Hello,

We equip factories with automatic transport and sell the complete system to production plants. For it we need a driverless vehicle that drives under a loaded stand, lifts it, carries it and sets it down elsewhere. We expect to take 200 a year. It should be a mid-priced product, sound but not luxurious.

The stands exist already. Their underside is 875 mm above the floor and their legs leave 780 mm between them. A loaded stand weighs up to 500 kg. Its centre of mass may lie 80 mm off the middle, both lengthwise and across, and 500 mm above the underside. Its feet must travel at least 25 mm clear of the floor, and lifting may take 6 seconds. If power fails, the load must stay up.

The vehicle works indoors on dry concrete, at 0.8 m/s or more when laden. It meets door strips 8 mm high and ramps of 4%. Aisles are tight, so the vehicle itself must turn on the spot within a circle of 1.25 m. It should weigh under 300 kg, for our workshop hoist.

It runs on 48 V for 8 hours. Our chargers press two shoes against the vehicle's back, 118 and 154 mm above the floor, at 20 A. Each shoe is 60 mm wide and 10 mm high. Allow for a docking error of 25 mm sideways and 4 mm in height. Orders come over the plant's Wi-Fi.

People walk in the same aisles, so detection of persons has to follow ISO 3691-4, and an emergency stop must be in reach from either side. One fitter must be able to lower the load of a dead vehicle and push it away.

We know that you have sheet metal, welding, machining, painting and assembly in house, and suppliers for castings, forgings, mouldings, extrusions, gears and electronics.

Kind regards

The designer's answer:

**A tall body and a short lift**

The stand's underside is at 875 mm. A low vehicle, say 300 mm high, would need a stroke of 600 mm to carry the feet 25 mm clear. A vehicle that is already 850 mm high needs 50 mm. I take the tall body with a 60 mm stroke: 25 mm of air when it drives in, and 35 mm under the feet when raised. Only the deck moves; the cabinet round it is fixed and encloses the controls.

The body is 920 x 600 mm, and 970 x 650 mm over the bumper. That leaves 65 mm to the legs on each side.

**Grip that grows with the load**

Two driven wheels at mid-length, with a castor near each corner, turn the vehicle about its own centre. The bumper's rounded corners then sweep a circle of 1.10 m. Six wheels on a rigid frame would leave a drive wheel hanging at a door strip, so something must give.

Sprung drive wheels are the obvious answer. With 41% of the laden weight on them, the springs would push with 0.41 x 720 kg x 9.81 = 2.9 kN. The empty vehicle weighs only 2.2 kN, so they would lift it off its castors. Instead, each drive wheel shares a rocker with a front castor, and the frame stands on the rockers' pivot and the rear castors. With the weight at mid-length, the levers give 210/360 x 360/510 = 41% on the drive wheels, empty or laden. The rockers swing 2.5 degrees each way between rubber buffers.

With the load 80 mm forward and 80 mm to one side, one pivot carries about 3.6 kN on a level floor, and 4.4 kN if a door strip leaves one rear castor hanging. The pin is one bar right across the frame, 38 mm thick with 30 mm ends. Where an end begins, about 62 mm inside the wheels' middles, it sees 4,400 x 62 / 2,650 = 103 MPa, where S355 yields at 345 MPa. The shoulder there is drawn without a radius; it needs one, and its fatigue life worked out. The drive wheel gets 4.4 x 210/360 = 2.6 kN, against 3.5 kN for the reducer's bearings. The worst castor, at the rear, carries about 180 kg of its 300 kg, and 290 kg if the other one hangs. In reverse the rear castors trail toward the middle, and these become about 200 and 315 kg.

**Wheel drives**

Each wheel has a 400 W servo of 1.27 N m and a 25:1 planetary reducer whose nose lies inside the wheel. The reducer is an 80 mm size for 110 N m. A 70 mm one carries 40 N m, and in a laden turn castors that must first swing round ask for an estimated 42 N m a wheel. The drives' short peak is 80 N m, so the motor cannot overload the larger size. At 3,000 rpm the 160 mm wheel runs at 120 rpm, or 1.0 m/s. Rated torque is 29 N m a wheel, so the pair pushes with 2 x 29 / 0.08 = 725 N. The laden climb of 4% takes 283 N, and rolling at an assumed 2% another 141 N. At a friction of 0.6 and with a centred load, the tyres hold 1.7 kN.

**Two screws that hold the load**

One central screw would leave the whole tilting moment of an off-centre stand, 4,905 N x 0.08 m = 392 N m, to the guides. Two screws 360 mm apart take the lengthwise part as a difference of 2.2 kN between them. Ball screws would run back without power and leave the load to the motor's brake. Tr30 x 6 screws in bronze nuts are about 35% efficient and lock themselves.

A third servo of the same type, with a 25:1 gearhead, turns both screws through spur gears at 1:1. That gives 2 turns a second, 12 mm/s, and 5 s for the stroke. Load and moving parts weigh about 5.3 kN, and guide friction may add 0.6 kN, an estimate to be tested. The motor gives 1.27 x 25 x 2π x 0.35 / 0.006 = 11.6 kN before gear losses; I rate the lift at 10 kN.

Four 25 mm shafts, held 36 mm deep in the deck, take the sideways tilt. Their lower bushes are ball bushes. The upper ones are plain, with graphite bronze at each end. If they take all the tilt, each end sees 392 / 4 / 0.082 = 1.2 kN as an edge load, and a ball bush of this size is rated 1,560 N for an even load.

The 12 mm lower lift plate lies on tower rails whose middles are 80 mm outside the screws. Across its bores, one screw's load gives at most 3,760 x 80 / 3,890 = 77 MPa, against a yield of 235 MPa.

**Seeing all round, and what it costs**

Two 270 degree safety scanners stand at opposite corners, in a 60 mm slot between chassis and cabinet, and together they look all round. Their plane lies about 245 mm high. To bring it to 200 mm, the chassis top would have to drop to about 175 mm, but the battery, which lies partly under it, reaches 186 mm. I keep the battery low, so the plane stays too high to find a person lying down until scanners are added below 200 mm. A safety edge runs round the foot, but its travel only covers creep speed with the deck down.

**Keeping a tall load upright**

I take the empty vehicle's centre of mass at mid-length and 0.42 m high. The laden centre is then 1.11 m up, and 56 mm forward at worst. The rear castors would lift at (150 - 56) / (1,107 - 80) x 9.81 = 0.90 m/s² of braking. Sideways the limit is near 1.3 m/s². A 4% ramp takes 0.39 of the 0.90 m/s² when the vehicle brakes downhill, or speeds up in reverse up the ramp, and leaves 0.51. With the deck up, the safety controller therefore holds braking and speeding up to 0.4 and cornering to 0.5 m/s². A stop from 1.0 m/s then takes 1.0² / (2 x 0.4) = 1.25 m, and the scanners' fields are set for it. If a motor's ramp fails, the spring brakes may stop the vehicle harder than these limits allow; their torque must still be chosen to suit the 0.51 m/s².

**Making 200 a year**

This volume does not pay for casting or press tools. The frame is 6 mm S235 plate, laser cut, slotted together and welded, with 10 mm shelves for the tower and the rear castors. The tower is 40 x 40 x 3 mm tube. Skins are 1.5 and 2 mm sheet, which keeps the mass down. The large ones are rolled at the corners and closed by one seam at the rear.

Welding pulls parts out of place, so the reducer seats, pivot bores and deck sockets are bored afterwards. Both lift plates have their seats bored in one set-up each, to the same centres. Gears are C45, hobbed and induction hardened. The wheel's 8 mm polyurethane tread is moulded into grooves and holes in its steel hub. Motors, reducers, bearings, castors, scanners and battery are bought.

**Power, leads and charging**

A 48 V, 30 Ah pack slides in low at the rear. Eight hours leave 1,440 / 8 = 180 W on average. Two copper bars, 140 x 20 mm, sit on its hatch at the chargers' heights. A shoe with its docking error covers 110 x 18 mm.

The drives and controls sit on one backplate behind the rear door. Leads run forward in a tray and down through the neck, clear of the scan plane. The wheel motors' leads hang in loops that follow the rockers. Wi-Fi aerials fold into pockets in both sides, out of reach of the stands' legs. The stop buttons are sunk 20 mm; on the plain wall they would stand 5 mm outside the bumper.

**Assembly and service**

The frame comes first, then the rockers from the side, tower, lift, chassis top, backplate, cabinet, deck and skirt. The nuts turn in slotted yokes until both ends are level, and are then clamped. For a wheel change the vehicle hangs from four eye bolts in the deck; the skirt unplugs and drops off with its bumper. A brake release with its own small battery frees a dead vehicle, and a hexagon key in a screw's foot winds the load down.

**Check against the brief**

- Fit under the stand: met, 850 mm high and 650 mm wide.
- Feet 25 mm clear: met, 35 mm.
- Lift in 6 s: met, 5 s. Load stays up: met, self-locking screws. Their thread rises 6 / (π x 27) = 0.07, and 35% efficiency means a friction of about 0.13.
- 500 kg, 80 mm off centre: met for the lift by calculation, 5.9 kN needed of 10 kN. Missed for the rear castors: in reverse over a door strip one may carry about 315 kg against its 300 kg, before any shock or braking. Both rear castors must become a heavier type, its rating worked out with braking, ramp and shock; it may stand taller and need a wider bay to swivel in.
- Speed: met, 1.0 m/s. Turning circle: met, 1.10 m. The laden turn itself is to be tested, with the worst load: castors that must first swing round ask for an estimated 42 N m a wheel, more than the rated 29 N m but within the drives' short peak of 80 N m.
- Ramps of 4%: the climb is met. Downhill, the worst load would lift the rear castors at 0.51 m/s² of braking, and the safety controller allows 0.4; a stop by the spring brakes is still open.
- Door strips of 8 mm: to be tested. The rockers have the travel, but from a standstill the front castors ask for about 62 N m a wheel with a centred load. With the worst load one pivot carries 3.6 kN instead of 2.5, and its wheel needs 62 x 3.6 / 2.5 = 89 N m, above the drive's peak of 80 N m. The vehicle must arrive rolling. After a stop at a strip the controller backs off for a run-up, its length to be found by test with the worst load.
- Mass under 300 kg: estimated at 220 kg, to be weighed.
- 8 hours: missed for non-stop laden driving. The controls draw about 90 W and rolling at 1.0 m/s takes 141 W before losses, together 231 W against 180 W. The buyer must say how much of a shift is driving; a larger pack or charging in between has to be sized from that, and then tested. Wi-Fi: to be tested.
- Charger: met in height and width, 110 x 18 mm on bars of 140 x 20 mm. Its shoes must also reach 14 mm past the bumper, which stands out that much further than the contacts. That is a question to the buyer; if they don't, the charging block must come further out.
- ISO 3691-4: missed. The scan plane passes over the 200 mm test piece that stands for a person lying down. People share these aisles, so every vehicle needs further safety scanners below 200 mm, for both directions and the turn; room for them beside the battery has to be found.
- Emergency stops on both sides: met for the vehicle alone. Under a stand they lie 80 mm inside the legs' inner faces, and a leg may cover one; I need the legs' places from the buyer, and must move the buttons if so. Freeing by hand: to be tested, as the effort to turn the reducers backward is not known.
- Price: not costed; this is due before release, for 200 a year.

The low scanners, the heavier rear castors and the radius at the pivot pin's shoulders are not in the model below yet. I hold back its release for these, and until the pin's fatigue life, the wheel brakes' torque, the price and the buyer's answers are settled. The run-up is software, and its length can follow in the trials.

design.py (build123d, millimetres) builds the pieces and their assembly, and ends with product, the parts list, where each made piece names the folder of its shop programs. Its other words: bodies: what moves as one, the first standing still; joins: how the copies of a body hold; joints: a tree, each at 0 in the pose drawn; stops: copies that meet at the end of a range; couples: gears, screws, belts and cables; rolls: how it runs on the floor; cables: drawn only; order: each copy with the way it comes from, and how far; show: about six seconds of the product at work; along: threaded on before the wire is fixed; in_place: wound, tied or threaded where it sits; carries: the load of its use; yearly: how many are made in a year; spec: the ratings, loads, sizes and flows of such a product; drives: what moves each axis; tools: tool points with their payload; unit: two parts of one bought reducer or screw. Part 1 of 4:

FILE: design.py
"""Latent jacking AGV, 500 kg: two drive wheels on load-sharing rockers, four castors and a twin-screw lift under a tall cabinet.

The front, with the touch panel, is at -x; the left side is at -y.
"""

import functools
import math

from build123d import *


# ---------------------------------------------------------------- body
LENGTH, WIDTH, CORNER = 920, 600, 70
HEIGHT = 850
CHASSIS_TOP, CABINET_FOOT = 220, 280  # the scanning slot lies between them
SKIN, SHELL = 2, 1.5  # sheet of the chassis and of the cabinet
SEAM = 0.2  # welded gap at the rear of each rolled skin
SLIP = 0.2  # play of tabs, slots and lenses
BUMPER_OUT, BUMPER_LOW, BUMPER_TOP, BUMPER_EDGE = 25, 25, 55, 6
RAIL_T, RAIL_LOW, RAIL_H = 5, 32, 20  # carrier inside the bumper
RAIL_SCREW_X, RAIL_SCREW_Y, RAIL_SCREW_Z = 200, 166, 44
LIP_H, LIP_PLAY, SKIRT_GAP = 10, 4, 1  # the skirt slides up round a lip under the chassis top; the play takes both hoops' scatter
EDGE_LEAD_Y, EDGE_LEAD_D = -190, 8  # way for the bumper's lead, at the rear
GUARD_L, GUARD_H, GUARD_SLOPE, GUARD_R = 664, 51, 30, 150
GUARD_STUDS = [(x, 25) for x in (-200, 0, 200)]
LIGHT_Z, LIGHT_H, LIGHT_REACH, LENS_T = 159, 28, 115, 3
LAMP_T, LAMP_LAP = 6, 5  # lamps behind the lenses
CHEVRON_H, CHEVRON_W, CHEVRON_SWEEP, CHEVRON_PITCH = 64, 34, 28, 68
SIGNAL_L, SIGNAL_H = 220, 80  # lamp behind the chevrons
NECK_X, NECK_Y = 396, 220
NECK_CUT, SCANNER_CUT = (36, 40), (58, 40)  # plain corners, and those behind the scanners
NECK_FLANGE_T = 3
NECK_TAB_X, NECK_TAB_H, NECK_TAB_PLAY = 200, 6, 1  # tabs that locate the cabinet
WELL_L, WELL_W, WELL_R = 700, 372, 30  # opening from chassis to cabinet
FLOOR_LAND = 10  # cabinet floor inside the neck
PAD_L, PAD_W, PAD_R, PAD_T, PAD_GAP = 726, 392, 30, 4, 2
PAD_LIP, PAD_PLAY = 2, 0.5  # the apron stands round the pad, which lifts out over the deck's screws
PORT_Z, PORT_D, RING_D = 600, 260, 310
PORT_HOLE, PORT_FLANGE_T, PORT_PCD = 274, 4, 292  # behind the ring
STOP_X, STOP_Z, CUP_D, CUP_DEEP = -330, 780, 80, 20
POCKET_L, POCKET_TOP, POCKET_DEEP = 260, 340, 50
AERIAL_X, AERIAL_Z, AERIAL_L, AERIAL_OUT = -58, 312, 152, 16
PANEL_Z, PANEL_W, PANEL_H, PANEL_OUT = 726, 212, 152, 6
SCREEN_W, SCREEN_H = 160, 88
PANEL_CUT, PANEL_DEEP = (192, 138), 34
PANEL_SLOT, PANEL_SLOT_Z, PANEL_SCREW_Y = (12, 5, 3), 12, 8  # for its clamps
BUTTON_Z, SOCKET_Z, BUTTON_PITCH = 624, 580, 41
BUTTON_Y = [BUTTON_PITCH * (k - 1.5) for k in range(4)]
SWITCH_HOLE, SOCKET_HOLE = 22.3, 24  # IEC 60947-5-1 D22 hole; D-size hole
SOCKET_SCREWS = [(-9.5, 12), (9.5, -12)]  # D-size flange
SOCKET_T, SOCKET_DEEP, BUTTON_DEEP, STOP_DEEP = 2, 30, 37, 47
SCANNER_X, SCANNER_Y = LENGTH / 2 - CORNER, WIDTH / 2 - CORNER
SCANNER_W, SCANNER_R, HOOD_D = 74, 18, 70
SCANNER_H, HOOD_H, SCANNER_FACE = 52, 52, CHASSIS_TOP - 0.5
SCANNER_SCREWS = [(-12, -25), (12, -25)]  # across, and below its face
SCANNER_PLUGS, SCANNER_PLUG_L = {"system": (-10, -38), "data": (-10, -20)}, 22  # M12, 17 poles with the field-select inputs, and Ethernet
BRACKET_T = 3
SCANNER_ARM_T, SCANNER_ARM_H, SCANNER_ARM_Z = 4, 42, (181, 205)  # its bracket, and that one's screws in the tower post

# ---------------------------------------------------------------- rear openings
DOOR_W, DOOR_H, DOOR_Z, DOOR_LAP = 410, 430, 560, 20  # service door
DOOR_SCREWS = [(y, z) for y in (-195, 195) for z in (-195, 0, 195)]
FAN_AT, FAN_W, FAN_T, FAN_PITCH, FAN_WIRE = (0, 150), 80, 25, 71.5, 1.6  # on the door
SWITCH_POCKET_DEEP, SWITCH_Z, ISOLATOR_Y, RELEASE_Y = 24, 311, 25, -100  # isolator and brake release lie behind the bumper's whole travel
ISOLATOR_W, ISOLATOR_DEEP, SWITCH_KEY = 48, 45, (3.2, 13)  # IEC 60947-5-1 key recess
HATCH_W, HATCH_H, HATCH_Z = 356, 160, 136  # battery hatch
HATCH_CUT = (310, 150)
HATCH_SCREWS = [(y, z) for y in (-166, 166) for z in (-60, 60)]
CHARGE_W, CHARGE_H, CHARGE_T = 190, 80, 8  # charging block
CHARGE_SCREWS = [(y, z) for y in (-85, 85) for z in (-30, 30)]
CONTACT_L, CONTACT_W, CONTACT_T, CONTACT_SUNK = 140, 20, 4, 3
CONTACT_Z, CONTACT_SCREW_Y = (-18, 18), (-50, 50)
STEM_D, STEM_FLANGE, STEM_FLANGE_T, STEM_PLAY = 10, 16, 4, 0.1  # contact posts; the play keeps the block out of the clamped joint
CONTACT_WASHER, CONTACT_NUT_H = (5.1, 9.2, 1.2), 4.7  # DIN 127 B
TERMINAL_T, TERMINAL_L, TERMINAL_RISE = 1, 21.8, 2.8

# ---------------------------------------------------------------- frame
PLATE = 6  # base and ribs
BASE_Z, BASE_INSET = 30, 13  # ground clearance; room for the lamps and nuts to pass when the skirt is let down
BASE_END_INSET, CASTOR_BAY = 6, (276, 134)  # its ends back the bumper; its corners are open for the castors
BASE_TOP = BASE_Z + PLATE
LONG_RIB_Y, CROSS_RIB_X, END_RIB_X, CROSS_RIB_L, END_RIB_L = 129, 260, 423, 380, 312
FRAME_END = END_RIB_X + PLATE / 2
RIB_WINDOWS = [(88, 72, 50, 70), (214, 36, 48, 32), (340, 36, 110, 32)]  # x, height, length, width
SILL_H, ARCH_H, ARCH_X = 17, 144, (110, 195)  # ribs under the battery and over the motors
MOTOR_GAP = (90, 114)
TAB_L, TAB_H, LONG_TABS, CROSS_TABS = 30, 5, (-150, 150), (-70, 70)
BASE_WINDOWS = [(165, 140), (340, 115)]  # middle and length, under the battery tray
WHEEL_BAY_X, WHEEL_BAY_Y = 92, 182
CASTOR_X, CASTOR_Y = 360, 215
CASTOR_D, CASTOR_W, CASTOR_H, CASTOR_TRAIL, CASTOR_CROWN = 80, 32, 110, 38, 3
CASTOR_PLATE, CASTOR_HOLES = (85, 100, 4), (60, 80)  # EN 12532 plate, its long side across
SHELF_T, SHELF_X, SHELF_STEP_X, SHELF_Y = 10, 205, (312, 285), (END_RIB_L / 2, 270)  # where the front and the rear shelves step, and to what width
SHELF_TOP = CASTOR_H + SHELF_T
PILLAR_D, PILLAR_AT = 16, [(x, side * y) for x, y in ((-372, 143), (300, 203)) for side in (-1, 1)]
TOP_SCREW_AT = [(x, y) for x in (-220, 40) for y in (-203, 203)]  # hold the chassis top to the neck between the pillars
LUG_W, LUG_L, LUG_T, LUG_X, LUG_Y = 40, 36, 3, 250, 112  # inside the skirt's lower edge
LUG_SCREW, LUG_HOLE = 26, 9  # from the outside; wide for M6, so that the skirt can be set flush with the top
COUPLING, COUPLING_X, COUPLING_Y = (50, 24, 18), 395, 146  # where the skirt's leads unplug, inside the battery hatch
BATTERY_L, BATTERY_W, BATTERY_H, BATTERY_NOSE = 340, 248, 130, 10
TRAY_T, TRAY_STOP = 3, 36
CUSHION_L, CUSHION_W, CUSHION_T, CUSHION_FITTED = 200, 20, 6, 4  # foam that takes up the battery's length
BATTERY_Z = BASE_TOP + SILL_H + TRAY_T
BATTERY_PLUGS = {"plus": (100, 104), "minus": (76, 104), "can": (-20, 112), "charge +": (-84, 20), "charge -": (84, 20)}  # across and up its rear face
PLUG_H, BATTERY_PLUG = 12, (18, 16, 20)
GRIP, GRIP_Z, GRIP_D = (110, 70, 40), 60, 14  # recess and bar of its handle
RETAINER_Y, RETAINER_Z, RETAINER_R = 141, 100, 9  # its ears, which also key it
PULL_OUT, GROOVE_DEEP, GROOVE_H, GROOVE_Z, GROOVE_SCREWS = 160, 6, 14, 75, (-7, 7)  # a stop in this groove halts it short of its balance point

# ---------------------------------------------------------------- drive units
WHEEL_D, WHEEL_W, TRACK, TREAD_T = 160, 50, 500, 8
WHEEL_WEB, WHEEL_RIM, WHEEL_PILOT, WHEEL_PCD, JACK_PCD = 10, 7, 25, 42, 42
RIM_GROOVE_Z, RIM_GROOVE_W, RIM_GROOVE_DEEP = 14, 6, 2  # the tread is keyed into these against side load
RIM_HOLES, RIM_HOLE_D, RIM_HOLE_DEEP = 12, 8, 3  # and into these against torque
AXLE_Z = WHEEL_D / 2
ARM_Y, ARM_T, PIVOT_X = 200, 15, -150
ARM_HUB_R, ARM_EYE_R, ARM_BEAM, ARM_TAIL, ARM_NOSE = 55, 33, 44, (130, 15), (12, 30)
ARM_JIG_X = (-80, 75)  # holes that hold it in the welding jig and on the mill
SWING = 2.5  # degrees each way: a 10 mm sill under any wheel, or the foot of a 5% ramp
BUFFER_D, BUFFER_H, BUFFER_EDGE, BUFFER_X = 30, 20, 2, (-240, 112)  # under the arm's neck and tail
RATIO = 25  # all three planetary reducers
REDUCER_D, REDUCER_FLANGE, REDUCER_PCD, REDUCER_T, REDUCER_BACK = 80, 106, 94, 8, 33
REDUCER_OUT = TRACK / 2 + WHEEL_W / 2 - WHEEL_WEB - ARM_Y
SERVO_W, SERVO_PILOT, SERVO_PCD, SERVO_SHAFT, SERVO_FLANGE = 60, 50, 70, 14, 8  # 60 mm servo flange
STATOR_L, BRAKE_L, ENCODER_L, CLAMP_SLIT = 85, 35, 25, 1.5
SERVO_PLUGS = {"motor": -65, "encoder": -132}  # behind the flange
PIN_D, PIN_BAR, PIN_CAP_D, PIN_CAP_T = 30, 38, 46, 5  # one pivot pin right across the frame
BUSH_D, BUSH_L, BUSH_FLANGE, END_PLAY = 38, 30, 4, 0.2
BOSS_D, BOSS_L, BOSS_Y = 50, 70, 192  # the arm's bearing, from its inner face
PIN_SHOULDER, PIN_END = BOSS_Y - BUSH_FLANGE - END_PLAY, BOSS_Y + BOSS_L + BUSH_FLANGE + END_PLAY
DOWEL_D, DOWEL_SLIP = 6, 6.02  # pressed into one piece, sliding in the other
PRESS, RUN = 0.03, 0.04  # interference and running play on a diameter
BEARING_FIT = 0.01  # k6

# ---------------------------------------------------------------- tower and lift
TUBE, TUBE_WALL, TUBE_R, POST_X, POST_Y = 40, 3, 4, 260, 160
FOOT_L, FOOT_W, FOOT_T, FOOT_HOLES = 100, 50, 10, (-36, 36)
LIFT_Z, LIFT_T, LIFT_W, LIFT_BOLT_Y = 580, 12, 300, 90
TOWER_TOP, TOWER_FOOT = LIFT_Z - FOOT_T, SHELF_TOP + FOOT_T
LOOM_Z, LOOM_W, LOOM_H, LOOM_SCREW_Y = 285, 276, 30, 68  # cable tray
LOOM_WINDOW, TRIM_T, TRIM_LAP = (110, 256), 1.5, 5
STROKE, OVERRUN = 60, 3
SCREW_X, GUIDE_Y, GUIDE_D, GUIDE_L = 180, 115, 25, 410
LOWER_L, UPPER_L = 2 * POST_X + TUBE, 490
LOWER_WINDOW, LOWER_WINDOW_AT, UPPER_WINDOW = (84, 56), (90, 102), (180, 170)
COLUMN_W, COLUMN_H, COLUMN_HOLES = 60, 166, (-18, 18)  # spacers and uprights
SPACER_X, SPACER_Y, UPRIGHT_Y = 230, 135, 62
LOWER_TOP = LIFT_Z + LIFT_T
UPPER_Z = LOWER_TOP + COLUMN_H
UPPER_TOP = UPPER_Z + LIFT_T
BALL_BUSH = (40, 112, 62, 8, 51)  # LMF25L: outside, length, flange, its thickness, hole circle
MODULE, GEAR_TEETH, IDLER_TEETH, GEAR_W, BACKLASH = 2, 36, 54, 20, 0.15
BALL_BUSH_SUNK = 5.1  # its counterbores
LINER_D, LINER_L = 32, 30  # graphite bronze, one in each end of a plain guide bush of the same outside sizes
GEAR_HUB_D, GEAR_HUB_H, IDLER_HUB_D, IDLER_HUB_H, IDLER_LIP = 36, 16, 46, 8, 3
GEAR_H = GEAR_HUB_H + GEAR_W
IDLER_X = MODULE * (GEAR_TEETH + IDLER_TEETH) / 2
IDLER_Z = LOWER_TOP + GEAR_HUB_H - IDLER_HUB_H
JOURNAL, BEARING_D, BEARING_W = 20, 47, 14  # 7204 at the foot, 6204 at the head
HEAD_SEAT = BEARING_D + 0.02  # G7: the head bearing floats, as the foot pair fixes the screw
PINION_CAP_D, PINION_CAP_T = 30, 5
STUD_D, IDLER_BEARING_D, IDLER_BEARING_W = 15, 32, 9  # 6002
STUD_SPIGOT, IDLER_SEAT = 16, IDLER_BEARING_D - 0.02  # N7 for the ring that turns
KEY_W, KEY_L, KEY_SUNK, KEY_HUB = 6, 28, 3.5, 2.8  # DIN 6885
KEY_SEAT = KEY_W - 0.02  # P9 in the shaft
SHIM_T, LOCKNUT_H = 2, 6
HOUSING_D, HOUSING_FLANGE, HOUSING_T, HOUSING_PCD, HOUSING_LIP, CAP_T = 58, 82, 8, 68, 5, 5
FOOT_SEAT = -SHIM_T - 2 * BEARING_W  # under the foot bearings, from the lower plate's top
THREAD_D, LEAD, THREAD_ROOT, NUT_BORE, NUT_ROOT, THREAD_PLAY = 30, 6, 23, 24, 31, 0.2  # Tr30 x 6, ISO 2904
THREAD_FROM, THREAD_TO, COLLAR_H = 50, 158, 5  # from the lower plate's top
NUT_D, NUT_H, NUT_FLANGE, NUT_FLANGE_T, NUT_PCD = 42, 45, 68, 12, 55
NUT_HOLES = 8  # the yoke's slots reach from one to the next, so a nut is clamped at any angle and both take the same load
CRANK_KEY, CRANK_DEEP = 8.1, 10  # socket for an 8 mm hexagon key in each screw's foot, to wind the load down by hand
YOKE_L, YOKE_W, YOKE_T, YOKE_STOP_Y = 70, 144, 15, 40
STOP_HEAD_H, STOP_NUT_H = 6.4, 8.4  # M10 stop screws beyond both ends of the stroke, and their lock nuts
GEARHEAD_W, GEARHEAD_T, GEARHEAD_PILOT, GEARHEAD_PCD, GEARHEAD_L = 90, 10, 80, 100, 95
DECK_T, DECK_RIB_H, DECK_RIB_X, DECK_RIB_Y, APRON_H = 10, 38, 225, 85, 68
APRON_NOTCH = (60, 6)  # over each cabinet hanger
GUIDE_BOSS_D, GUIDE_BOSS_T, GUIDE_SOCKET, GUIDE_SEAT = 45, 6, 36, GUIDE_D + 0.02  # sockets that take the shafts' bending, bored in the welded deck
GUIDE_HEAD_HOLE, SEAT_L, SEAT_W, SEAT_T = 16, 70, 18, 5  # the uprights' seats are skimmed in the welded deck too
EYE_X, EYE_Y = 255, 112  # M10 for eye bolts under the pad, to hoist the deck or the whole vehicle
DECK_Z = HEIGHT - PAD_T - DECK_T
YOKE_Z = DECK_Z - SEAT_T - COLUMN_H - YOKE_T
NUT_Z = YOKE_Z - NUT_FLANGE_T
SENSOR_L, SENSOR_W, SENSOR_HOLES, SENSOR_SETTING = 30, 17, (11, 23), 6
SENSOR_X = -SCREW_X + YOKE_L / 2 + 3
SENSOR_Z = [YOKE_Z, YOKE_Z + YOKE_T + STROKE]  # each switches as an edge of the yoke reaches its middle
SENSOR_BRACKET_HOLES = [(SENSOR_X + 12, 36), (SENSOR_X + 32, 36)]
HANGER_X, HANGER_Y, HANGER_W, HANGER_WEB, HANGER_HOLE = 100, 137, 50, 212, 7.5

# ---------------------------------------------------------------- electrics: places are (y, z) on the backplate
BACK_X, BACK_T, BACK_Z, BACK_H, BACK_FLANGE = 294, 2, 345, 410, 50
BACK_SCREW_Z = (380, 500)
DRIVE_SIZE, DRIVE_AT = (70, 140, 36), [(y, 438) for y in (-100, -25, 50)]  # left, lift, right
DRIVE_EARS = [(0, -76), (0, 76)]
DRIVE_PLUGS = {
    "motor": (-18, -52), "encoder": (0, -52), "supply": (0, -20), "speed": (0, 52),
    "24 V in": (-20, 4), "24 V out": (20, 4), "stop in": (-20, 28), "stop out": (20, 28), "can in": (-20, 52), "can out": (20, 52),
}
STANDBY_SIZE, STANDBY_AT, STANDBY_EARS = (38, 110, 56), (-158, 438), [(0, -61), (0, 61)]
STANDBY_PLUGS = {"supply": (-8, 40), "drives": (-8, 4), "release": (8, -30)}
CONTACTOR_SIZE, CONTACTOR_AT, CONTACTOR_EARS = (54, 54, 48), (132, 400), [(-34, 0), (34, 0)]
CONTACTOR_PLUGS = {"in": (14, -14), "tap": (14, 12), "out": (-14, 12), "coil": (-14, -14)}  # "tap" shares the terminal of "in"
FUSE_SIZE, FUSE_AT, FUSE_EARS = (34, 66, 26), (152, 490), [(0, -39), (0, 39)]
FUSE_PLUGS = {"in": (9, -20), "out": (9, 22), "tap in": (-9, -20), "tap out": (-9, 22)}
DIN_Z, DIN_L, DIN_Y, DIN_SCREW_Y = 578, 284, -37, (-160, -37, 86)  # EN 60715 rail 35 x 7.5
END_CLAMP = (6, 44, 30)  # at each end of the rail
SAFETY_SIZE, SAFETY_AT = (80, 96, 60), (-133, DIN_Z)
SAFETY_PLUGS = {
    "supply": (-28, 38), "far stop": (-8, 38), "monitor": (12, 38), "network": (22, 20), "near stop": (-31, 14), "reset": (-18, 14), "edge": (-5, 14),
    "rear scanner": (-24, -12), "front scanner": (4, -12), "coil": (17, -12), "right speed": (30, -12), "drives": (-10, -38), "left speed": (14, -38), "lift height": (30, -38),
}
RADIO_SIZE, RADIO_AT = (64, 96, 60), (-59, DIN_Z)
RADIO_PLUGS = {
    "supply": (14, 38), "controller": (-1, 38), "safety": (-22, 20), "panel": (-8, 12), "service 2": (8, 12),
    "front scan": (-17, -14), "rear scan": (7, -14), "left aerial": (-24, -38), "service 1": (0, -38), "right aerial": (24, -38),
}
CONVERTER_SIZE, CONVERTER_AT = (56, 96, 60), (3, DIN_Z)
CONVERTER_PLUGS = {
    "radio": (-18, 38), "controller": (0, 38), "board": (18, 38), "safety": (-18, 22), "standby": (-18, -24),
    "panel": (-6, 4), "remote": (8, 4), "plus": (18, -22), "minus": (18, -38),
}
BUS_SIZE, BUS_AT = (66, 96, 36), (66, DIN_Z)
BUS_PLUGS = {"plus": (24, 0), "minus": (24, -36), "converter": (-22, 36), "drive 1": (-22, 12), "drive 2": (-22, -12), "drive 3": (4, -36)}
SPEAKER_SIZE, SPEAKER_AT = (60, 60, 28), (138, 586)
SPEAKER_EARS, SPEAKER_PLUGS = [(y, z) for y in (-22, 22) for z in (-36, 36)], {"in": (23, 23)}
CONTROLLER_SIZE, CONTROLLER_AT = (140, 96, 42), (-90, 696)
CONTROLLER_EARS = [(y, z) for y in (-76, 76) for z in (-34, 34)]
CONTROLLER_PLUGS = {"supply": (58, -34), "network": (30, -34), "drives": (-56, -34), "board": (58, 34), "usb 1": (48, 8), "usb 2": (36, -10)}
EAR_T = 3
DUCT_L, DUCT_W, DUCT_H, DUCT_Z = 600, 25, 60, 400  # on each side wall, for the cabinet's own leads
BOARD_W, BOARD_H, BOARD_T, BOARD_AT, STANDOFF_H = 160, 100, 1.6, (88, 696), 8
BOARD_HOLES = [(y, z) for y in (-75, 0, 75) for z in (-45, 45)]
BOARD_PLUGS = {
    "supply": (-72, -22), "monitor": (-72, 0), "can": (-72, 22), "speaker": (72, -22),
    "button 1": (-62, -42), "button 2": (-47, -42), "button 3": (-29, -42), "button 4": (-14, -42), "lowered": (14, -42), "raised": (30, -42),
    "fan": (-56, 42), "front left": (-20, 42), "front right": (10, 42), "left signal": (23, 42), "right signal": (35, 42), "rear left": (52, 42), "rear right": (72, 22),
}

# ---------------------------------------------------------------- screws: standard, thread, length
# Screws and plain nuts go in with medium threadlocker, but those of the charging contacts dry, on spring washers; the covers' screws have a nylon patch.
CLEAR = {3: 3.4, 4: 4.5, 5: 5.5, 6: 6.6, 8: 9, 10: 11}  # ISO 273 medium
PITCH = {3: 0.5, 4: 0.7, 5: 0.8, 6: 1, 8: 1.25, 10: 1.5}
CAP_HEAD = {3: 5.5, 4: 7, 5: 8.5, 6: 10, 8: 13, 10: 16}  # ISO 4762
BUTTON_HEAD = {3: 5.7, 4: 7.6, 5: 9.5, 6: 10.5}  # ISO 7380
SUNK_HEAD = 2.24  # ISO 10642, in thread diameters
CLINCH_HOLE, CLINCH_BODY = {4: 5.4, 5: 6.4}, {4: 7.9, 5: 8.7}
STUD_HOLE, STANDOFF_HOLE, RIVET_HOLE, RIVET_HEAD_T = 6, 4.2, 7, 1
POST_SIDE = POST_Y + TUBE / 2 + RIVET_HEAD_T  # where the rivet nuts of the tower posts end
WASHER_T, HEAVY_WASHER_T = 1.6, 3  # ISO 7089 and ISO 7093; DIN 7349; all M6
SCREWS = {
    "Castor screw": ("ISO4762", 8, 12), "Pin screw": ("ISO4762", 8, 20),
    "Reducer screw": ("ISO4762", 6, 20), "Servo screw": ("ISO4762", 5, 16), "Wheel screw": ("ISO4762", 5, 20),
    "Tower screw": ("ISO4762", 10, 20), "Loom tray screw": ("ISO7380", 5, 16), "Lift plate screw": ("ISO4762", 8, 20),
    "Ball bush screw": ("ISO4762", 5, 12), "Gearhead screw": ("ISO4762", 6, 20), "Pinion screw": ("ISO4762", 6, 16),
    "Stud screw": ("ISO4762", 8, 12), "Housing screw": ("ISO4762", 5, 25), "Yoke screw": ("ISO4762", 6, 25),
    "Upright screw": ("ISO4762", 8, 30), "Spacer screw": ("ISO4762", 8, 25), "Deck screw": ("ISO10642", 8, 30),
    "Sensor screw": ("ISO4762", 3, 25), "Sensor bracket screw": ("ISO4762", 5, 12), "Scanner screw": ("ISO4762", 4, 12),
    "Scanner bracket screw": ("ISO4762", 5, 20), "Neck screw": ("ISO4762", 6, 16), "Rail screw": ("ISO10642", 5, 10),
    "Retainer screw": ("ISO4762", 6, 12), "Hatch screw": ("ISO7380", 5, 8), "Charging block screw": ("ISO4762", 4, 10),
    "Contact screw": ("ISO10642", 5, 25), "Backplate screw": ("ISO4762", 5, 16), "Unit screw": ("ISO4762", 4, 10),
    "DIN rail screw": ("ISO7380", 4, 8), "Board screw": ("ISO4762", 3, 6), "Socket screw": ("ISO7380", 3, 8),
    "Hanger screw": ("ISO4762", 6, 16), "Door screw": ("ISO7380", 5, 8), "Fan screw": ("ISO7380", 4, 35),
    "Clamp hub screw": ("ISO4762", 4, 12), "Panel screw": ("ISO4762", 4, 20), "Guide screw": ("ISO4762", 8, 20),
    "Skirt screw": ("ISO7380", 6, 12), "Port screw": ("ISO7380", 5, 8), "Top screw": ("ISO4762", 5, 10), "Coupling screw": ("ISO4762", 4, 25),
    "Lift stop screw": ("ISO4017", 10, 35),
}

LOW = (Align.CENTER, Align.CENTER, Align.MIN)
HIGH = (Align.CENTER, Align.CENTER, Align.MAX)
SIDES = (-1, 1)
NEAR = Plane.XZ.offset(WIDTH / 2)
FAR = Plane((0, WIDTH / 2, 0), x_dir=(-1, 0, 0), z_dir=(0, 1, 0))
FRONT = Plane((-LENGTH / 2, 0, 0), x_dir=(0, -1, 0), z_dir=(-1, 0, 0))
REAR = Plane.YZ.offset(LENGTH / 2)


def corners(x, y):
    return [(sx * x, sy * y) for sx in SIDES for sy in SIDES]


def around(pcd, count, start=45):
    turns = [math.radians(start + 360 / count * k) for k in range(count)]
    return [(pcd / 2 * math.cos(a), pcd / 2 * math.sin(a)) for a in turns]


def shifted(points, by):
    return [(x + by[0], y + by[1]) for x, y in points]


def half_section(*points):
    """Half section of a turned piece from (radius, z) corners; a third number chamfers that corner."""
    with BuildSketch(Plane.XZ) as half:
        Polygon(*[p[:2] for p in points], align=None)
        for r, z, size in (p for p in points if len(p) > 2):
            chamfer(half.vertices().sort_by_distance((r, z, 0))[0], size)
    return half.sketch


def bent_section(plane, thickness, *points, radius=None):
    """Section of a bent sheet along the corners of its middle line; the inside radius is one thickness."""
    with BuildSketch(plane) as section:
        with BuildLine():
            FilletPolyline(*points, radius=(radius or thickness) + thickness / 2)
        trace(line_width=thickness)
    return section.sketch


def rolled_band(length, width, radius, thickness, z=0):
    """Plan of a skin that is rolled to a rounded box and closed by one seam at the rear."""
    with BuildSketch(Plane.XY.offset(z)) as band:
        RectangleRounded(length, width, radius)
        offset(amount=-thickness, mode=Mode.SUBTRACT)
        with Locations((length / 2, 0)):
            Rectangle(4 * thickness, SEAM, mode=Mode.SUBTRACT)
    return band.sketch


def neck_corners(inset):
    """The neck's eight corners, moved in by inset, from behind the front scanner round the left side."""
    x, y, slant = NECK_X - inset, NECK_Y - inset, 0.6 * inset
    half = [(SCANNER_CUT[0] - slant - x, -y), (x - NECK_CUT[0] + slant, -y), (x, NECK_CUT[1] - slant - y), (x, y - SCANNER_CUT[1] + slant)]
    return half + [(-u, -v) for u, v in half]


def chevron(play=0):
    """One chevron about its middle, pointing to the front."""
    tip = -(CHEVRON_W + CHEVRON_SWEEP) / 2
    with BuildSketch() as arrow:
        Polygon((tip, 0), (tip + CHEVRON_SWEEP, -CHEVRON_H / 2), (-tip, -CHEVRON_H / 2), (tip + CHEVRON_W, 0), (-tip, CHEVRON_H / 2), (tip + CHEVRON_SWEEP, CHEVRON_H / 2), align=None)
        if play:
            offset(amount=-play, kind=Kind.INTERSECTION)
        fillet(arrow.vertices(), 1)
    return arrow.sketch


def spur_teeth(teeth, z):
    """Outline of a spur gear, 20 degree involute, with a tooth on +x."""
    pitch, angle = MODULE * teeth / 2, math.radians(20)
    radii = [pitch + MODULE * h for h in (-0.85, -0.4, 0.1, 0.55, 1)]
    involute = lambda a: math.tan(a) - a
    half = lambda r: (math.pi * MODULE / 2 - BACKLASH) / (2 * pitch) + involute(angle) - involute(math.acos(pitch * math.cos(angle) / r))
    polar = lambda r, a: (r * math.cos(a), r * math.sin(a))
    step = 2 * math.pi / teeth
    with BuildSketch(Plane.XY.offset(z)) as outline:
        with BuildLine():
            for a in (k * step for k in range(teeth)):
                for side in SIDES:
                    Spline(*[polar(r, a + side * half(r)) for r in radii])
                ThreePointArc(*[polar(radii[-1], a + side * half(radii[-1])) for side in (-1, 0, 1)])
                ThreePointArc(polar(radii[0], a + half(radii[0])), polar(pitch - 1.25 * MODULE, a + step / 2), polar(radii[0], a + step - half(radii[0])))
        make_face()
    return outline.sketch


def thread_turn(inner, outer, width, flare):
    """One right-hand turn of a 30 degree groove, centred on z = 0 at +x; width is at the pitch line, flare +1 opens outward."""
    mid = (THREAD_D - LEAD / 2) / 2
    half = lambda r: width / 2 + flare * (r - mid) * math.tan(math.radians(15))
    with BuildPart() as turn:
        with BuildLine() as path:
            Helix(LEAD, LEAD, mid)
        with BuildSketch(Plane.XZ):
            Polygon((inner, -half(inner)), (outer, -half(outer)), (outer, half(outer)), (inner, half(inner)), align=None)
        sweep(path=path.line, is_frenet=True)
    return turn.part


# ================================================================ frame
SIDE_LUG_AT, END_LUG_AT = corners(LUG_X, WIDTH / 2 - LUG_SCREW), corners(LENGTH / 2 - LUG_SCREW, LUG_Y)
RIB_X = (-END_RIB_X, -CROSS_RIB_X, CROSS_RIB_X, END_RIB_X)
BUFFER_AT = [(x, side * (ARM_Y + ARM_T / 2)) for side in SIDES for x in BUFFER_X]


def make_base_plate():
    with BuildPart() as plate:
        with BuildSketch() as plan:
            Rectangle(LENGTH - 2 * BASE_END_INSET, 2 * CASTOR_BAY[1])
            Rectangle(2 * CASTOR_BAY[0], WIDTH - 2 * BASE_INSET)
            fillet(plan.vertices(), 10)
            with Locations(*SIDE_LUG_AT, *END_LUG_AT):
                Circle(6 / 2, mode=Mode.SUBTRACT)  # M6, skirt
            with Locations(*BUFFER_AT):
                Circle(8 / 2, mode=Mode.SUBTRACT)  # M8
            with Locations((0, -WIDTH / 2), (0, WIDTH / 2)):  # wheel bays, open to the side
                RectangleRounded(2 * WHEEL_BAY_X, WIDTH - 2 * WHEEL_BAY_Y, 10, mode=Mode.SUBTRACT)
            with Locations(*[(x, side * LONG_RIB_Y) for x in LONG_TABS for side in SIDES]):
                Rectangle(TAB_L + SLIP, PLATE + SLIP, mode=Mode.SUBTRACT)
            with Locations(*[(x, y) for x in RIB_X for y in CROSS_TABS]):
                Rectangle(PLATE + SLIP, TAB_L + SLIP, mode=Mode.SUBTRACT)
            for x, length in BASE_WINDOWS:
                with Locations((x, 0)):
                    RectangleRounded(length, 2 * LONG_RIB_Y - 50, 20, mode=Mode.SUBTRACT)
        extrude(amount=PLATE)
    return plate.part


def make_long_rib():
    low = CASTOR_H - BASE_TOP
    with BuildPart() as rib:
        with BuildSketch() as side:
            Polygon((-FRAME_END, 0), (FRAME_END, 0), (FRAME_END, low), (ARCH_X[1], low), (ARCH_X[0], ARCH_H),
                    (-ARCH_X[0], ARCH_H), (-ARCH_X[1], low), (-FRAME_END, low), align=None)
            fillet(side.vertices().group_by(Axis.Y)[-1], 30)
            RectangleRounded(MOTOR_GAP[0], 2 * MOTOR_GAP[1], 15, mode=Mode.SUBTRACT)  # the wheel motor swings here
            with Locations((PIVOT_X, AXLE_Z - BASE_TOP)):
                Circle((PIN_BAR + SLIP) / 2, mode=Mode.SUBTRACT)
            with Locations(*[(x, 0) for x in RIB_X]):
                Rectangle(PLATE + SLIP, 2 * SILL_H + SLIP, mode=Mode.SUBTRACT)
            with Locations(*[(x, -TAB_H / 2) for x in LONG_TABS]):
                Rectangle(TAB_L, TAB_H)
            for x, z, length, width in RIB_WINDOWS:
                with Locations((-x, z), (x, z)):
                    RectangleRounded(length, width, 15, mode=Mode.SUBTRACT)
        extrude(amount=PLATE)
    return rib.part


def frame_rib(length):
    high = CASTOR_H - BASE_TOP
    with BuildPart() as rib:
        with BuildSketch():
            Rectangle(length, high, align=(Align.CENTER, Align.MIN))
            with Locations((0, SILL_H)):  # lowered between the long ribs, for the battery
                Rectangle(2 * LONG_RIB_Y + PLATE + SLIP, high, align=(Align.CENTER, Align.MIN), mode=Mode.SUBTRACT)
            with Locations(*[(y, -TAB_H / 2) for y in CROSS_TABS]):
                Rectangle(TAB_L, TAB_H)
        extrude(amount=PLATE)
    return rib.part


def make_cross_rib():
    return frame_rib(CROSS_RIB_L)


def make_end_rib():
    heights = [RETAINER_Z] + [GROOVE_Z + z for z in GROOVE_SCREWS]
    with BuildPart() as rib:
        add(frame_rib(END_RIB_L))
        with Locations(*[(side * RETAINER_Y, z - BASE_TOP) for side in SIDES for z in heights]):
            Hole(6 / 2)  # M6, the battery's ears and its stop
    return rib.part


def frame_shelf(step, width):
    """A shelf under a tower post, about the vehicle's middle and its own mid-plane; turned over, it serves the other hand."""
    inner, outer = LONG_RIB_Y - PLATE / 2, CROSS_RIB_L / 2
    with BuildPart() as shelf:
        with BuildSketch() as plan:
            Polygon((SHELF_X, inner), (FRAME_END, inner), (FRAME_END, width), (step, width), (step, outer), (SHELF_X, outer), align=None)
            fillet(plan.vertices().filter_by(lambda v: v.Y > inner), 6)
            with Locations(*[(POST_X + x, POST_Y) for x in FOOT_HOLES]):
                Circle(10 / 2, mode=Mode.SUBTRACT)  # M10, tower foot
        extrude(amount=SHELF_T / 2, both=True)
    return shelf.part


def make_front_shelf():
    """Narrow, as the arm and its castor swing beside it."""
    return frame_shelf(SHELF_STEP_X[0], SHELF_Y[0])


def make_castor_shelf():
    with BuildPart() as shelf:
        add(frame_shelf(SHELF_STEP_X[1], SHELF_Y[1]))
        with Locations((CASTOR_X, CASTOR_Y)):
            with GridLocations(*CASTOR_HOLES, 2, 2):
                Hole(8 / 2)  # M8
        with Locations((COUPLING_X, COUPLING_Y)):
            Hole(4 / 2)  # M4, skirt coupling
    return shelf.part


def make_cover_pillar():
    height = CHASSIS_TOP - SKIN - SHELF_TOP
    with BuildPart() as pillar:
        Cylinder(PILLAR_D / 2, height, align=LOW)
        with Locations((0, 0, height)):
            Hole(6 / 2, 16)  # M6
    return pillar.part


def make_battery_tray():
    """From the battery's rear lower edge; the flange is its front stop."""
    front = -BATTERY_L - CUSHION_FITTED - TRAY_T / 2
    with BuildPart() as tray:
        extrude(bent_section(Plane.XZ, TRAY_T, (0, -TRAY_T / 2), (front, -TRAY_T / 2), (front, TRAY_STOP)), LONG_RIB_Y - PLATE / 2 - SLIP, both=True)
    return tray.part


def make_battery_stop():
    """About its screws on the end rib; the tongue, at +x, stands before the battery's groove."""
    reach = RETAINER_Y - BATTERY_W / 2 + GROOVE_DEEP - 1
    with BuildPart() as stop:
        with BuildSketch():
            RectangleRounded(22, 30, 3)
            Rectangle(reach, GROOVE_H - 4, align=(Align.MIN, Align.CENTER))
            with Locations(*[(0, z) for z in GROOVE_SCREWS]):
                Circle(CLEAR[6] / 2, mode=Mode.SUBTRACT)
        extrude(amount=TRAY_T)
    return stop.part


def make_scanner_bracket():
    """As it stands at the front left: one leg on the tower post's rivet nuts, the other behind the scanner."""
    x, y = SCANNER_W / 2 + SCANNER_ARM_T / 2 - SCANNER_X, -POST_SIDE - SCANNER_ARM_T / 2
    middle = Plane.XY.offset(sum(SCANNER_ARM_Z) / 2)
    with BuildPart() as bracket:
        extrude(bent_section(middle, SCANNER_ARM_T, (TUBE / 2 - POST_X, y), (x, y), (x, -SCANNER_Y - SCANNER_W / 3)), SCANNER_ARM_H / 2, both=True)
        with BuildSketch(Plane.XZ.offset(POST_SIDE)):
            with Locations(*[(-POST_X, z) for z in SCANNER_ARM_Z]):
                SlotCenterToCenter(2, CLEAR[5])  # to level the scanner fore and aft
        extrude(amount=SCANNER_ARM_T, mode=Mode.SUBTRACT)
        with BuildSketch(Plane.YZ.offset(x)):
            with Locations(*shifted(SCANNER_SCREWS, (-SCANNER_Y, SCANNER_FACE))):
                SlotCenterToCenter(2, CLEAR[4], rotation=90)  # and across
        extrude(amount=SCANNER_ARM_T / 2, both=True, mode=Mode.SUBTRACT)
    return bracket.part


# ================================================================ drive units
def make_suspension_arm():
    """About the wheel's axis; the same plate serves both sides. Its nose lies on the castor pad, and its two flats meet the buffers."""
    over_buffer = lambda x: round(BASE_TOP + BUFFER_H - AXLE_Z + (abs(x - PIVOT_X) + BUFFER_D / 2 - BUFFER_EDGE) * math.tan(math.radians(SWING)), 1)
    neck, tail = (over_buffer(x) for x in BUFFER_X)
    tip, heel, seat = -CASTOR_X - CASTOR_PLATE[0] / 2 + 5, CASTOR_PLATE[0] / 2 - CASTOR_X, SHELF_TOP - AXLE_Z
    with BuildPart() as arm:
        with BuildSketch():
            Polygon((0, -ARM_BEAM), (BUFFER_X[1] - BUFFER_D / 2, tail), (ARM_TAIL[0], tail), ARM_TAIL, (0, ARM_BEAM), (PIVOT_X, ARM_BEAM),
                    (heel, seat + ARM_NOSE[1]), (tip, seat + ARM_NOSE[0]), (tip, seat), (heel, seat), (heel, seat - SHELF_T),
                    (BUFFER_X[0] - BUFFER_D, neck), (BUFFER_X[0] + BUFFER_D, neck), (PIVOT_X - ARM_EYE_R / 2, -ARM_EYE_R), align=None)
            Circle(ARM_HUB_R)
            Circle((REDUCER_D + RUN) / 2, mode=Mode.SUBTRACT)
            with Locations((PIVOT_X, 0)):
                Circle((BOSS_D + SLIP) / 2, mode=Mode.SUBTRACT)
        extrude(amount=ARM_T / 2, both=True)
        chamfer(arm.edges().filter_by(GeomType.CIRCLE).filter_by(lambda e: e.is_closed and e.radius > REDUCER_D / 2), 0.5)
        with Locations(*around(REDUCER_PCD, 8, 22.5)):
            Hole(6 / 2)  # M6
        with Locations(*[(x, 0) for x in ARM_JIG_X]):
            Hole(CLEAR[5] / 2)
    return arm.part


def make_castor_pad():
    """Under the arm's nose, for a front castor."""
    with BuildPart() as pad:
        with BuildSketch():
            RectangleRounded(*CASTOR_PLATE[:2], 8)
            with GridLocations(*CASTOR_HOLES, 2, 2):
                Circle(8 / 2, mode=Mode.SUBTRACT)  # M8
        extrude(amount=SHELF_T)
    return pad.part


def make_pivot_boss():
    """From its inner face."""
    with BuildPart() as boss:
        revolve(half_section((BUSH_D / 2, 0, 0.5), (BOSS_D / 2, 0, 1), (BOSS_D / 2, BOSS_L, 1), (BUSH_D / 2, BOSS_L, 0.5)), Axis.Z)
    return boss.part


def make_pivot_pin():
    """From its middle; it is welded into both long ribs, and each end carries an arm."""
    r, bar = (PIN_D - RUN) / 2, PIN_BAR / 2
    with BuildPart() as pin:
        revolve(half_section((0, -PIN_END), (r, -PIN_END, 1), (r, -PIN_SHOULDER), (bar, -PIN_SHOULDER, 0.5),
                             (bar, PIN_SHOULDER, 0.5), (r, PIN_SHOULDER), (r, PIN_END, 1), (0, PIN_END)), Axis.Z)
        with Locations(Plane.XY.offset(PIN_END), Plane.XY.rotated((180, 0, 0)).offset(PIN_END)):
            Hole(8 / 2, 20)  # M8
    return pin.part


def make_pin_cap():
    with BuildPart() as cap:
        with BuildSketch():
            Circle(PIN_CAP_D / 2)
            Circle(CLEAR[8] / 2, mode=Mode.SUBTRACT)
        extrude(amount=PIN_CAP_T)
    return cap.part


RIM_HOLE_PLACES = [Rot(0, 0, 360 / RIM_HOLES * (k + 0.5)) * Plane.YZ.offset(WHEEL_D / 2 - TREAD_T).location for k in range(RIM_HOLES)]


def rim_keys():
    """The two grooves and the drilled holes in the wheel's rim, which the tread fills."""
    r, point = WHEEL_D / 2 - TREAD_T, RIM_HOLE_D / 2 * math.tan(math.radians(31))
    with BuildPart() as hole:
        revolve(half_section((0, 1), (RIM_HOLE_D / 2, 1), (RIM_HOLE_D / 2, -RIM_HOLE_DEEP), (0, -RIM_HOLE_DEEP - point)), Axis.Z)
    with BuildPart() as keys:
        with BuildSketch(Plane.XZ):
            with Locations((r, -RIM_GROOVE_Z), (r, RIM_GROOVE_Z)):
                Rectangle(2 * RIM_GROOVE_DEEP, RIM_GROOVE_W)
        revolve(axis=Axis.Z)
        with Locations(*RIM_HOLE_PLACES):
            add(hole.part)
    return keys.part


def make_wheel_hub():
    """About the middle of the tread; the web is outboard, at +z."""
    r, half, pilot = WHEEL_D / 2 - TREAD_T, WHEEL_W / 2, (WHEEL_PILOT + RUN) / 2
    web = half - WHEEL_WEB
    with BuildPart() as hub:
        revolve(half_section((pilot, web, 0.5), (r - WHEEL_RIM, web, 3), (r - WHEEL_RIM, -half, 1), (r, -half), (r, half), (pilot, half, 0.5)), Axis.Z)
        with Locations(*around(WHEEL_PCD, 8, 22.5)):
            Hole(CLEAR[5] / 2)
        with Locations(*around(JACK_PCD, 2, 0)):
            Hole(6 / 2)  # M6 jacking holes
        add(rim_keys(), mode=Mode.SUBTRACT)
    return hub.part


def make_wheel_tread():
    r, half, crown = WHEEL_D / 2, WHEEL_W / 2, 0.5  # the crown gives the mould its draft
    with BuildPart() as tread:
        with BuildSketch(Plane.XZ) as section:
            Polygon((r - TREAD_T, -half), (r - crown, -half), (r, 0), (r - crown, half), (r - TREAD_T, half), align=None)
            fillet(section.vertices().group_by(Axis.X)[1], 4)
        revolve(axis=Axis.Z)
        add(rim_keys())
    return tread.part


# ================================================================ tower
def square_tube(length):
    with BuildPart() as tube:
        with BuildSketch():
            RectangleRounded(TUBE, TUBE, TUBE_R)
            offset(amount=-TUBE_WALL, mode=Mode.SUBTRACT)
        extrude(amount=length / 2, both=True)
    return tube.part


def make_tower_post():
    """The drilled wall, for the rivet nuts of backplate and scanner brackets, is at +y; the spare holes are vents."""
    middle = (TOWER_FOOT + TOWER_TOP) / 2
    with BuildPart() as post:
        add(square_tube(TOWER_TOP - TOWER_FOOT))
        with Locations(*[Location((0, TUBE / 2, z - middle), (-90, 0, 0)) for z in BACK_SCREW_Z + SCANNER_ARM_Z]):
            Hole(RIVET_HOLE / 2, TUBE_WALL + 1)
    return post.part


def make_tower_long_rail():
    with BuildPart() as rail:
        add(square_tube(2 * POST_X - TUBE))
        with Locations(Location((0, -TUBE / 2, 0), (90, 0, 0))):
            Hole(4 / 2, TUBE_WALL + 1)  # vent for welding
    return rail.part


def make_tower_cross_rail():
    """The drilled wall, for the cable tray's rivet nuts, is at +y; on the upper rails it faces down and vents them."""
    with BuildPart() as rail:
        add(square_tube(2 * POST_Y - TUBE))
        with Locations(*[Location((0, TUBE / 2, side * LOOM_SCREW_Y), (-90, 0, 0)) for side in SIDES]):
            Hole(RIVET_HOLE / 2, TUBE_WALL + 1)
        with Locations(*[Location((0, -TUBE / 2, side * LIFT_BOLT_Y), (90, 0, 0)) for side in SIDES]):
            Hole(CLEAR[10] / 2, TUBE_WALL + 1)  # under the tower pad's threads, so that the tap runs right through
    return rail.part


def make_tower_foot():
    with BuildPart() as foot:
        with BuildSketch():
            RectangleRounded(FOOT_L, FOOT_W, 6)
            with Locations(*[(x, 0) for x in FOOT_HOLES]):
                Circle(CLEAR[10] / 2, mode=Mode.SUBTRACT)
        extrude(amount=FOOT_T)
    return foot.part


def make_tower_pad():
    with BuildPart() as pad:
        with BuildSketch():
            RectangleRounded(TUBE, 2 * POST_Y + TUBE, TUBE_R)
            with Locations((0, -LIFT_BOLT_Y), (0, LIFT_BOLT_Y)):
                Circle(8 / 2, mode=Mode.SUBTRACT)  # M8
        extrude(amount=FOOT_T)
    return pad.part


def make_loom_tray():
    y = (LOOM_W - SHELL) / 2
    with BuildPart() as tray:
        extrude(bent_section(Plane.YZ, SHELL, (-y, LOOM_H), (-y, SHELL / 2), (y, SHELL / 2), (y, LOOM_H)), POST_X + TUBE / 2, both=True)
        with BuildSketch():
            RectangleRounded(*LOOM_WINDOW, 10)
            with Locations(*corners(POST_X, LOOM_SCREW_Y)):
                Circle(CLEAR[5] / 2)
            with Locations((-150, 0), (150, 0)):
                with GridLocations(80, 60, 2, 5):
                    SlotOverall(10, 4)  # for cable ties
        extrude(amount=SHELL, mode=Mode.SUBTRACT)
    return tray.part


# ================================================================ lift
SPACER_PLACES = [Location((0, side * SPACER_Y, 0)) for side in SIDES] + [Location((side * SPACER_X, 0, 0), (0, 0, 90)) for side in SIDES]
UPRIGHT_AT = corners(SCREW_X, UPRIGHT_Y)
GUIDE_AT = corners(SCREW_X, GUIDE_Y)
SCREW_AT = [(side * SCREW_X, 0) for side in SIDES]
IDLER_AT = [(side * IDLER_X, 0) for side in SIDES]


def lift_plate(length):
    """What both lift plates share: outline, ball bush seats and spacer holes."""
    with BuildPart() as plate:
        with BuildSketch():
            RectangleRounded(length, LIFT_W, 12)
            with Locations(*GUIDE_AT):
                Circle((BALL_BUSH[0] + RUN) / 2, mode=Mode.SUBTRACT)
                with Locations(*around(BALL_BUSH[4], 4)):
                    Circle(5 / 2, mode=Mode.SUBTRACT)  # M5
            with Locations(*SPACER_PLACES):
                Circle(DOWEL_SLIP / 2, mode=Mode.SUBTRACT)
                with Locations(*[(x, 0) for x in COLUMN_HOLES]):
                    Circle(CLEAR[8] / 2, mode=Mode.SUBTRACT)
        extrude(amount=LIFT_T)
    return plate.part


def bore_mouths(part, least):
    """The top edges of all bores from that diameter up."""
    return part.edges().filter_by(GeomType.CIRCLE).filter_by(lambda e: e.is_closed and 2 * e.radius >= least).group_by(Axis.Z)[-1]


def make_lower_lift_plate():
    with BuildPart() as plate:
        add(lift_plate(LOWER_L))
        with BuildSketch():
            Circle((GEARHEAD_PILOT + RUN) / 2)
            with Locations(*around(GEARHEAD_PCD, 4)):
                Circle(6 / 2)  # M6
            with Locations(*IDLER_AT):
                Circle(STUD_SPIGOT / 2)
            with Locations(*SCREW_AT):
                Circle(HOUSING_D / 2)
                with Locations(*around(HOUSING_PCD, 4)):
                    Circle(CLEAR[5] / 2)
            with Locations(*corners(POST_X, LIFT_BOLT_Y)):
                Circle(CLEAR[8] / 2)
            with Locations(*corners(*LOWER_WINDOW_AT)):
                RectangleRounded(*LOWER_WINDOW, 12)
        extrude(amount=LIFT_T, mode=Mode.SUBTRACT)
        chamfer(bore_mouths(plate, STUD_SPIGOT), 0.5)
    return plate.part

def make_upper_lift_plate():
    with BuildPart() as plate:
        add(lift_plate(UPPER_L))
        with BuildSketch():
            RectangleRounded(*UPPER_WINDOW, 20)
            with Locations(*SCREW_AT):
                Circle(HEAD_SEAT / 2)
            with Locations(*UPRIGHT_AT):
                RectangleRounded(COLUMN_W + 6, LIFT_T + 6, 3)
            with Locations(*corners(DECK_RIB_X, DECK_RIB_Y)):
                Circle(10 / 2)  # M10, lower stops
            with Locations(*corners(HANGER_X, HANGER_Y)):
                Circle(6 / 2)  # M6, hangers
            with Locations(*SENSOR_BRACKET_HOLES):
                Circle(5 / 2)  # M5
        extrude(amount=LIFT_T, mode=Mode.SUBTRACT)
        chamfer(bore_mouths(plate, STUD_SPIGOT), 0.5)
    return plate.part


def make_lift_column():
    """Spacer between the lift plates, and upright from yoke to deck."""
    with BuildPart() as column:
        Box(COLUMN_W, LIFT_T, COLUMN_H, align=LOW)
        with Locations(Plane.XY.offset(COLUMN_H), Plane.XY.rotated((180, 0, 0))):
            Hole(DOWEL_D / 2, 10)
            with Locations(*[(x, 0) for x in COLUMN_HOLES]):
                Hole(8 / 2, 20)  # M8
    return column.part


def make_bearing_housing():
    """From the flange's seat on the lower plate."""
    r, bore, end, flange = (HOUSING_D - RUN) / 2, BEARING_D / 2, FOOT_SEAT - HOUSING_LIP, HOUSING_FLANGE / 2
    with BuildPart() as housing:
        revolve(half_section((bore - 4, end), (r, end, 1), (r, 0), (flange, 0), (flange, HOUSING_T, 0.5), (bore, HOUSING_T, 1), (bore, FOOT_SEAT), (bore - 4, FOOT_SEAT)), Axis.Z)
        with Locations(*around(HOUSING_PCD, 4)):
            Hole(CLEAR[5] / 2)
    return housing.part


def make_bearing_cap():
    """From its seat on the housing; the spigot clamps the outer rings."""
    r, bore, end, flange = BEARING_D / 2 - 0.05, GEAR_HUB_D / 2 + 1, -HOUSING_T - SHIM_T, HOUSING_FLANGE / 2
    with BuildPart() as cap:
        revolve(half_section((bore, end), (r, end, 0.5), (r, 0), (flange, 0), (flange, CAP_T, 0.5), (bore, CAP_T, 0.5)), Axis.Z)
        with Locations(*around(HOUSING_PCD, 4)):
            Hole(5 / 2)  # M5
    return cap.part


@functools.cache
def make_lift_screw():
    """From the face under its gear."""
    r, seat, neck = THREAD_D / 2, (JOURNAL + BEARING_FIT) / 2, THREAD_ROOT / 2 - 0.1
    foot, collar, clip = FOOT_SEAT - LOCKNUT_H - 3, GEAR_H + COLLAR_H, COLUMN_H + BEARING_W
    with BuildPart() as screw:
        revolve(half_section(
            (0, foot), (JOURNAL / 2, foot, 1), (JOURNAL / 2, FOOT_SEAT - 1), (JOURNAL / 2 - 1, FOOT_SEAT - 1), (JOURNAL / 2 - 1, FOOT_SEAT + 1),  # M20 x 1 and its relief
            (seat, FOOT_SEAT + 1), (seat, GEAR_H), (r, GEAR_H), (r, collar), (neck, collar), (neck, THREAD_FROM), (r, THREAD_FROM),
            (r, THREAD_TO), (neck, THREAD_TO), (neck, COLUMN_H), (seat, COLUMN_H), (seat, clip),
            (19 / 2, clip), (19 / 2, clip + 1.3), (seat, clip + 1.3), (seat, clip + 4, 1), (0, clip + 4)), Axis.Z)  # DIN 471 groove
        groove = thread_turn(THREAD_ROOT / 2, r + 0.5, (LEAD + THREAD_PLAY) / 2, 1)
        for z in range(THREAD_FROM - LEAD, THREAD_TO + LEAD, LEAD):
            add(Pos(0, 0, z) * groove, mode=Mode.SUBTRACT)
        with BuildSketch(Plane.YZ.offset(JOURNAL / 2 - KEY_SUNK)):
            with Locations((0, GEAR_H / 2)):
                SlotOverall(KEY_L, KEY_SEAT, rotation=90)
        extrude(amount=KEY_W, mode=Mode.SUBTRACT)
        with Locations((0, 0, foot)):
            Cylinder(8 / 2, CRANK_DEEP + 4, align=LOW, mode=Mode.SUBTRACT)
        with BuildSketch(Plane.XY.offset(foot)):
            RegularPolygon(CRANK_KEY / 2, 6, major_radius=False)
        extrude(amount=CRANK_DEEP, mode=Mode.SUBTRACT)
    return screw.part


NUT_PHASE = (THREAD_FROM + LOWER_TOP - NUT_Z + LEAD / 2) % LEAD  # where its groove crosses +x


@functools.cache
def make_lift_nut():
    r, bore, flange = (NUT_D - RUN) / 2, NUT_BORE / 2, NUT_FLANGE / 2
    with BuildPart() as nut:
        revolve(half_section((bore, 0), (flange, 0, 0.5), (flange, NUT_FLANGE_T), (r, NUT_FLANGE_T), (r, NUT_H, 1), (bore, NUT_H)), Axis.Z)
        groove = thread_turn(bore - 0.5, NUT_ROOT / 2, (LEAD + THREAD_PLAY) / 2, -1)
        for k in range(-2, NUT_H // LEAD + 1):
            add(Pos(0, 0, NUT_PHASE + k * LEAD) * groove, mode=Mode.SUBTRACT)
        with Locations(*around(NUT_PCD, NUT_HOLES)):
            Hole(6 / 2)  # M6
    return nut.part


def make_yoke():
    with BuildPart() as yoke:
        with BuildSketch():
            RectangleRounded(YOKE_L, YOKE_W, 5)
            Circle(NUT_D / 2, mode=Mode.SUBTRACT)
            with PolarLocations(0, 4, 45):
                SlotArc(CenterArc((0, 0), NUT_PCD / 2, -180 / NUT_HOLES, 360 / NUT_HOLES), CLEAR[6], mode=Mode.SUBTRACT)  # to level the nuts
            with Locations((0, -YOKE_STOP_Y), (0, YOKE_STOP_Y)):
                Circle(10 / 2, mode=Mode.SUBTRACT)  # M10, upper stops
            with Locations((0, -UPRIGHT_Y), (0, UPRIGHT_Y)):
                Circle(DOWEL_SLIP / 2, mode=Mode.SUBTRACT)
                with Locations(*[(x, 0) for x in COLUMN_HOLES]):
                    Circle(CLEAR[8] / 2, mode=Mode.SUBTRACT)
        extrude(amount=YOKE_T)
        chamfer(bore_mouths(yoke, NUT_D), 0.5)
    return yoke.part


@functools.cache
def make_drive_gear():
    """The pinion on the gearhead, and the gear on each screw."""
    with BuildPart() as gear:
        Cylinder(GEAR_HUB_D / 2, GEAR_HUB_H, align=LOW)
        extrude(spur_teeth(GEAR_TEETH, GEAR_HUB_H), GEAR_W)
        Hole((JOURNAL + RUN) / 2)
        chamfer(gear.edges().filter_by(GeomType.CIRCLE).filter_by(lambda e: e.is_closed and e.radius < JOURNAL / 2 + 1), 0.5)
        Box(JOURNAL / 2 + KEY_HUB, KEY_W, GEAR_H, align=(Align.MIN, Align.CENTER, Align.MIN), mode=Mode.SUBTRACT)  # DIN 6885 keyway
    return gear.part


@functools.cache
def make_idler_gear():
    top, bore, clip = IDLER_HUB_H + GEAR_W, IDLER_SEAT / 2, IDLER_LIP + 2 * IDLER_BEARING_W
    with BuildPart() as gear:
        Cylinder(IDLER_HUB_D / 2, IDLER_HUB_H, align=LOW)
        extrude(spur_teeth(IDLER_TEETH, IDLER_HUB_H), GEAR_W)
        revolve(half_section((0, 0), (bore - 2, 0), (bore - 2, IDLER_LIP), (bore, IDLER_LIP), (bore, clip), (33.7 / 2, clip), (33.7 / 2, clip + 1.3),  # DIN 472 groove
                             (bore, clip + 1.3), (bore, top - 1), (bore + 1, top), (0, top)), Axis.Z, mode=Mode.SUBTRACT)
    return gear.part


def make_pinion_cap():
    with BuildPart() as cap:
        with BuildSketch():
            Circle(PINION_CAP_D / 2)
            Circle(CLEAR[6] / 2, mode=Mode.SUBTRACT)
        extrude(amount=PINION_CAP_T)
    return cap.part


def make_idler_stud():
    """From its seat on the lower plate."""
    spigot, r, end = (STUD_SPIGOT + PRESS) / 2, (STUD_D + BEARING_FIT) / 2, 0.5 - LIFT_T
    seat = IDLER_Z + IDLER_LIP - LOWER_TOP
    clip = seat + 2 * IDLER_BEARING_W
    with BuildPart() as stud:
        revolve(half_section((0, end), (spigot, end, 0.5), (spigot, 0), (13, 0), (13, 6, 0.5), (10, 6), (10, seat), (r, seat), (r, clip),
                             (14.3 / 2, clip), (14.3 / 2, clip + 1.1), (r, clip + 1.1), (r, clip + 4, 1), (0, clip + 4)), Axis.Z)  # DIN 471 groove
        with Locations((0, 0, end)):
            Cylinder(8 / 2, 14, align=LOW, mode=Mode.SUBTRACT)  # M8
    return stud.part


def make_guide_shaft():
    """From its upper end."""
    with BuildPart() as shaft:
        revolve(half_section((0, -GUIDE_L), (GUIDE_D / 2, -GUIDE_L, 1.5), (GUIDE_D / 2, 0, 0.5), (0, 0)), Axis.Z)
        Hole(8 / 2, 20)  # M8
    return shaft.part


def make_sensor_bracket():
    """From the switches' faces, under the upper plate."""
    y, drop = (SENSOR_W + BRACKET_T) / 2, UPPER_Z - SENSOR_Z[0] + 10
    with BuildPart() as bracket:
        extrude(bent_section(Plane.YZ.offset(3), BRACKET_T, (y, -drop), (y, -BRACKET_T / 2), (48, -BRACKET_T / 2)), 38, dir=(1, 0, 0))
        with BuildSketch():
            with Locations(*shifted(SENSOR_BRACKET_HOLES, (-SENSOR_X, 0))):
                Circle(CLEAR[5] / 2)
        extrude(amount=-BRACKET_T, mode=Mode.SUBTRACT)
        with BuildSketch(Plane.XZ):
            with Locations(*[(x, z - UPPER_Z) for x in SENSOR_HOLES for z in SENSOR_Z]):
                SlotCenterToCenter(SENSOR_SETTING, CLEAR[3], rotation=90)  # to set the ends of the stroke
        extrude(amount=-SENSOR_W, mode=Mode.SUBTRACT)
    return bracket.part
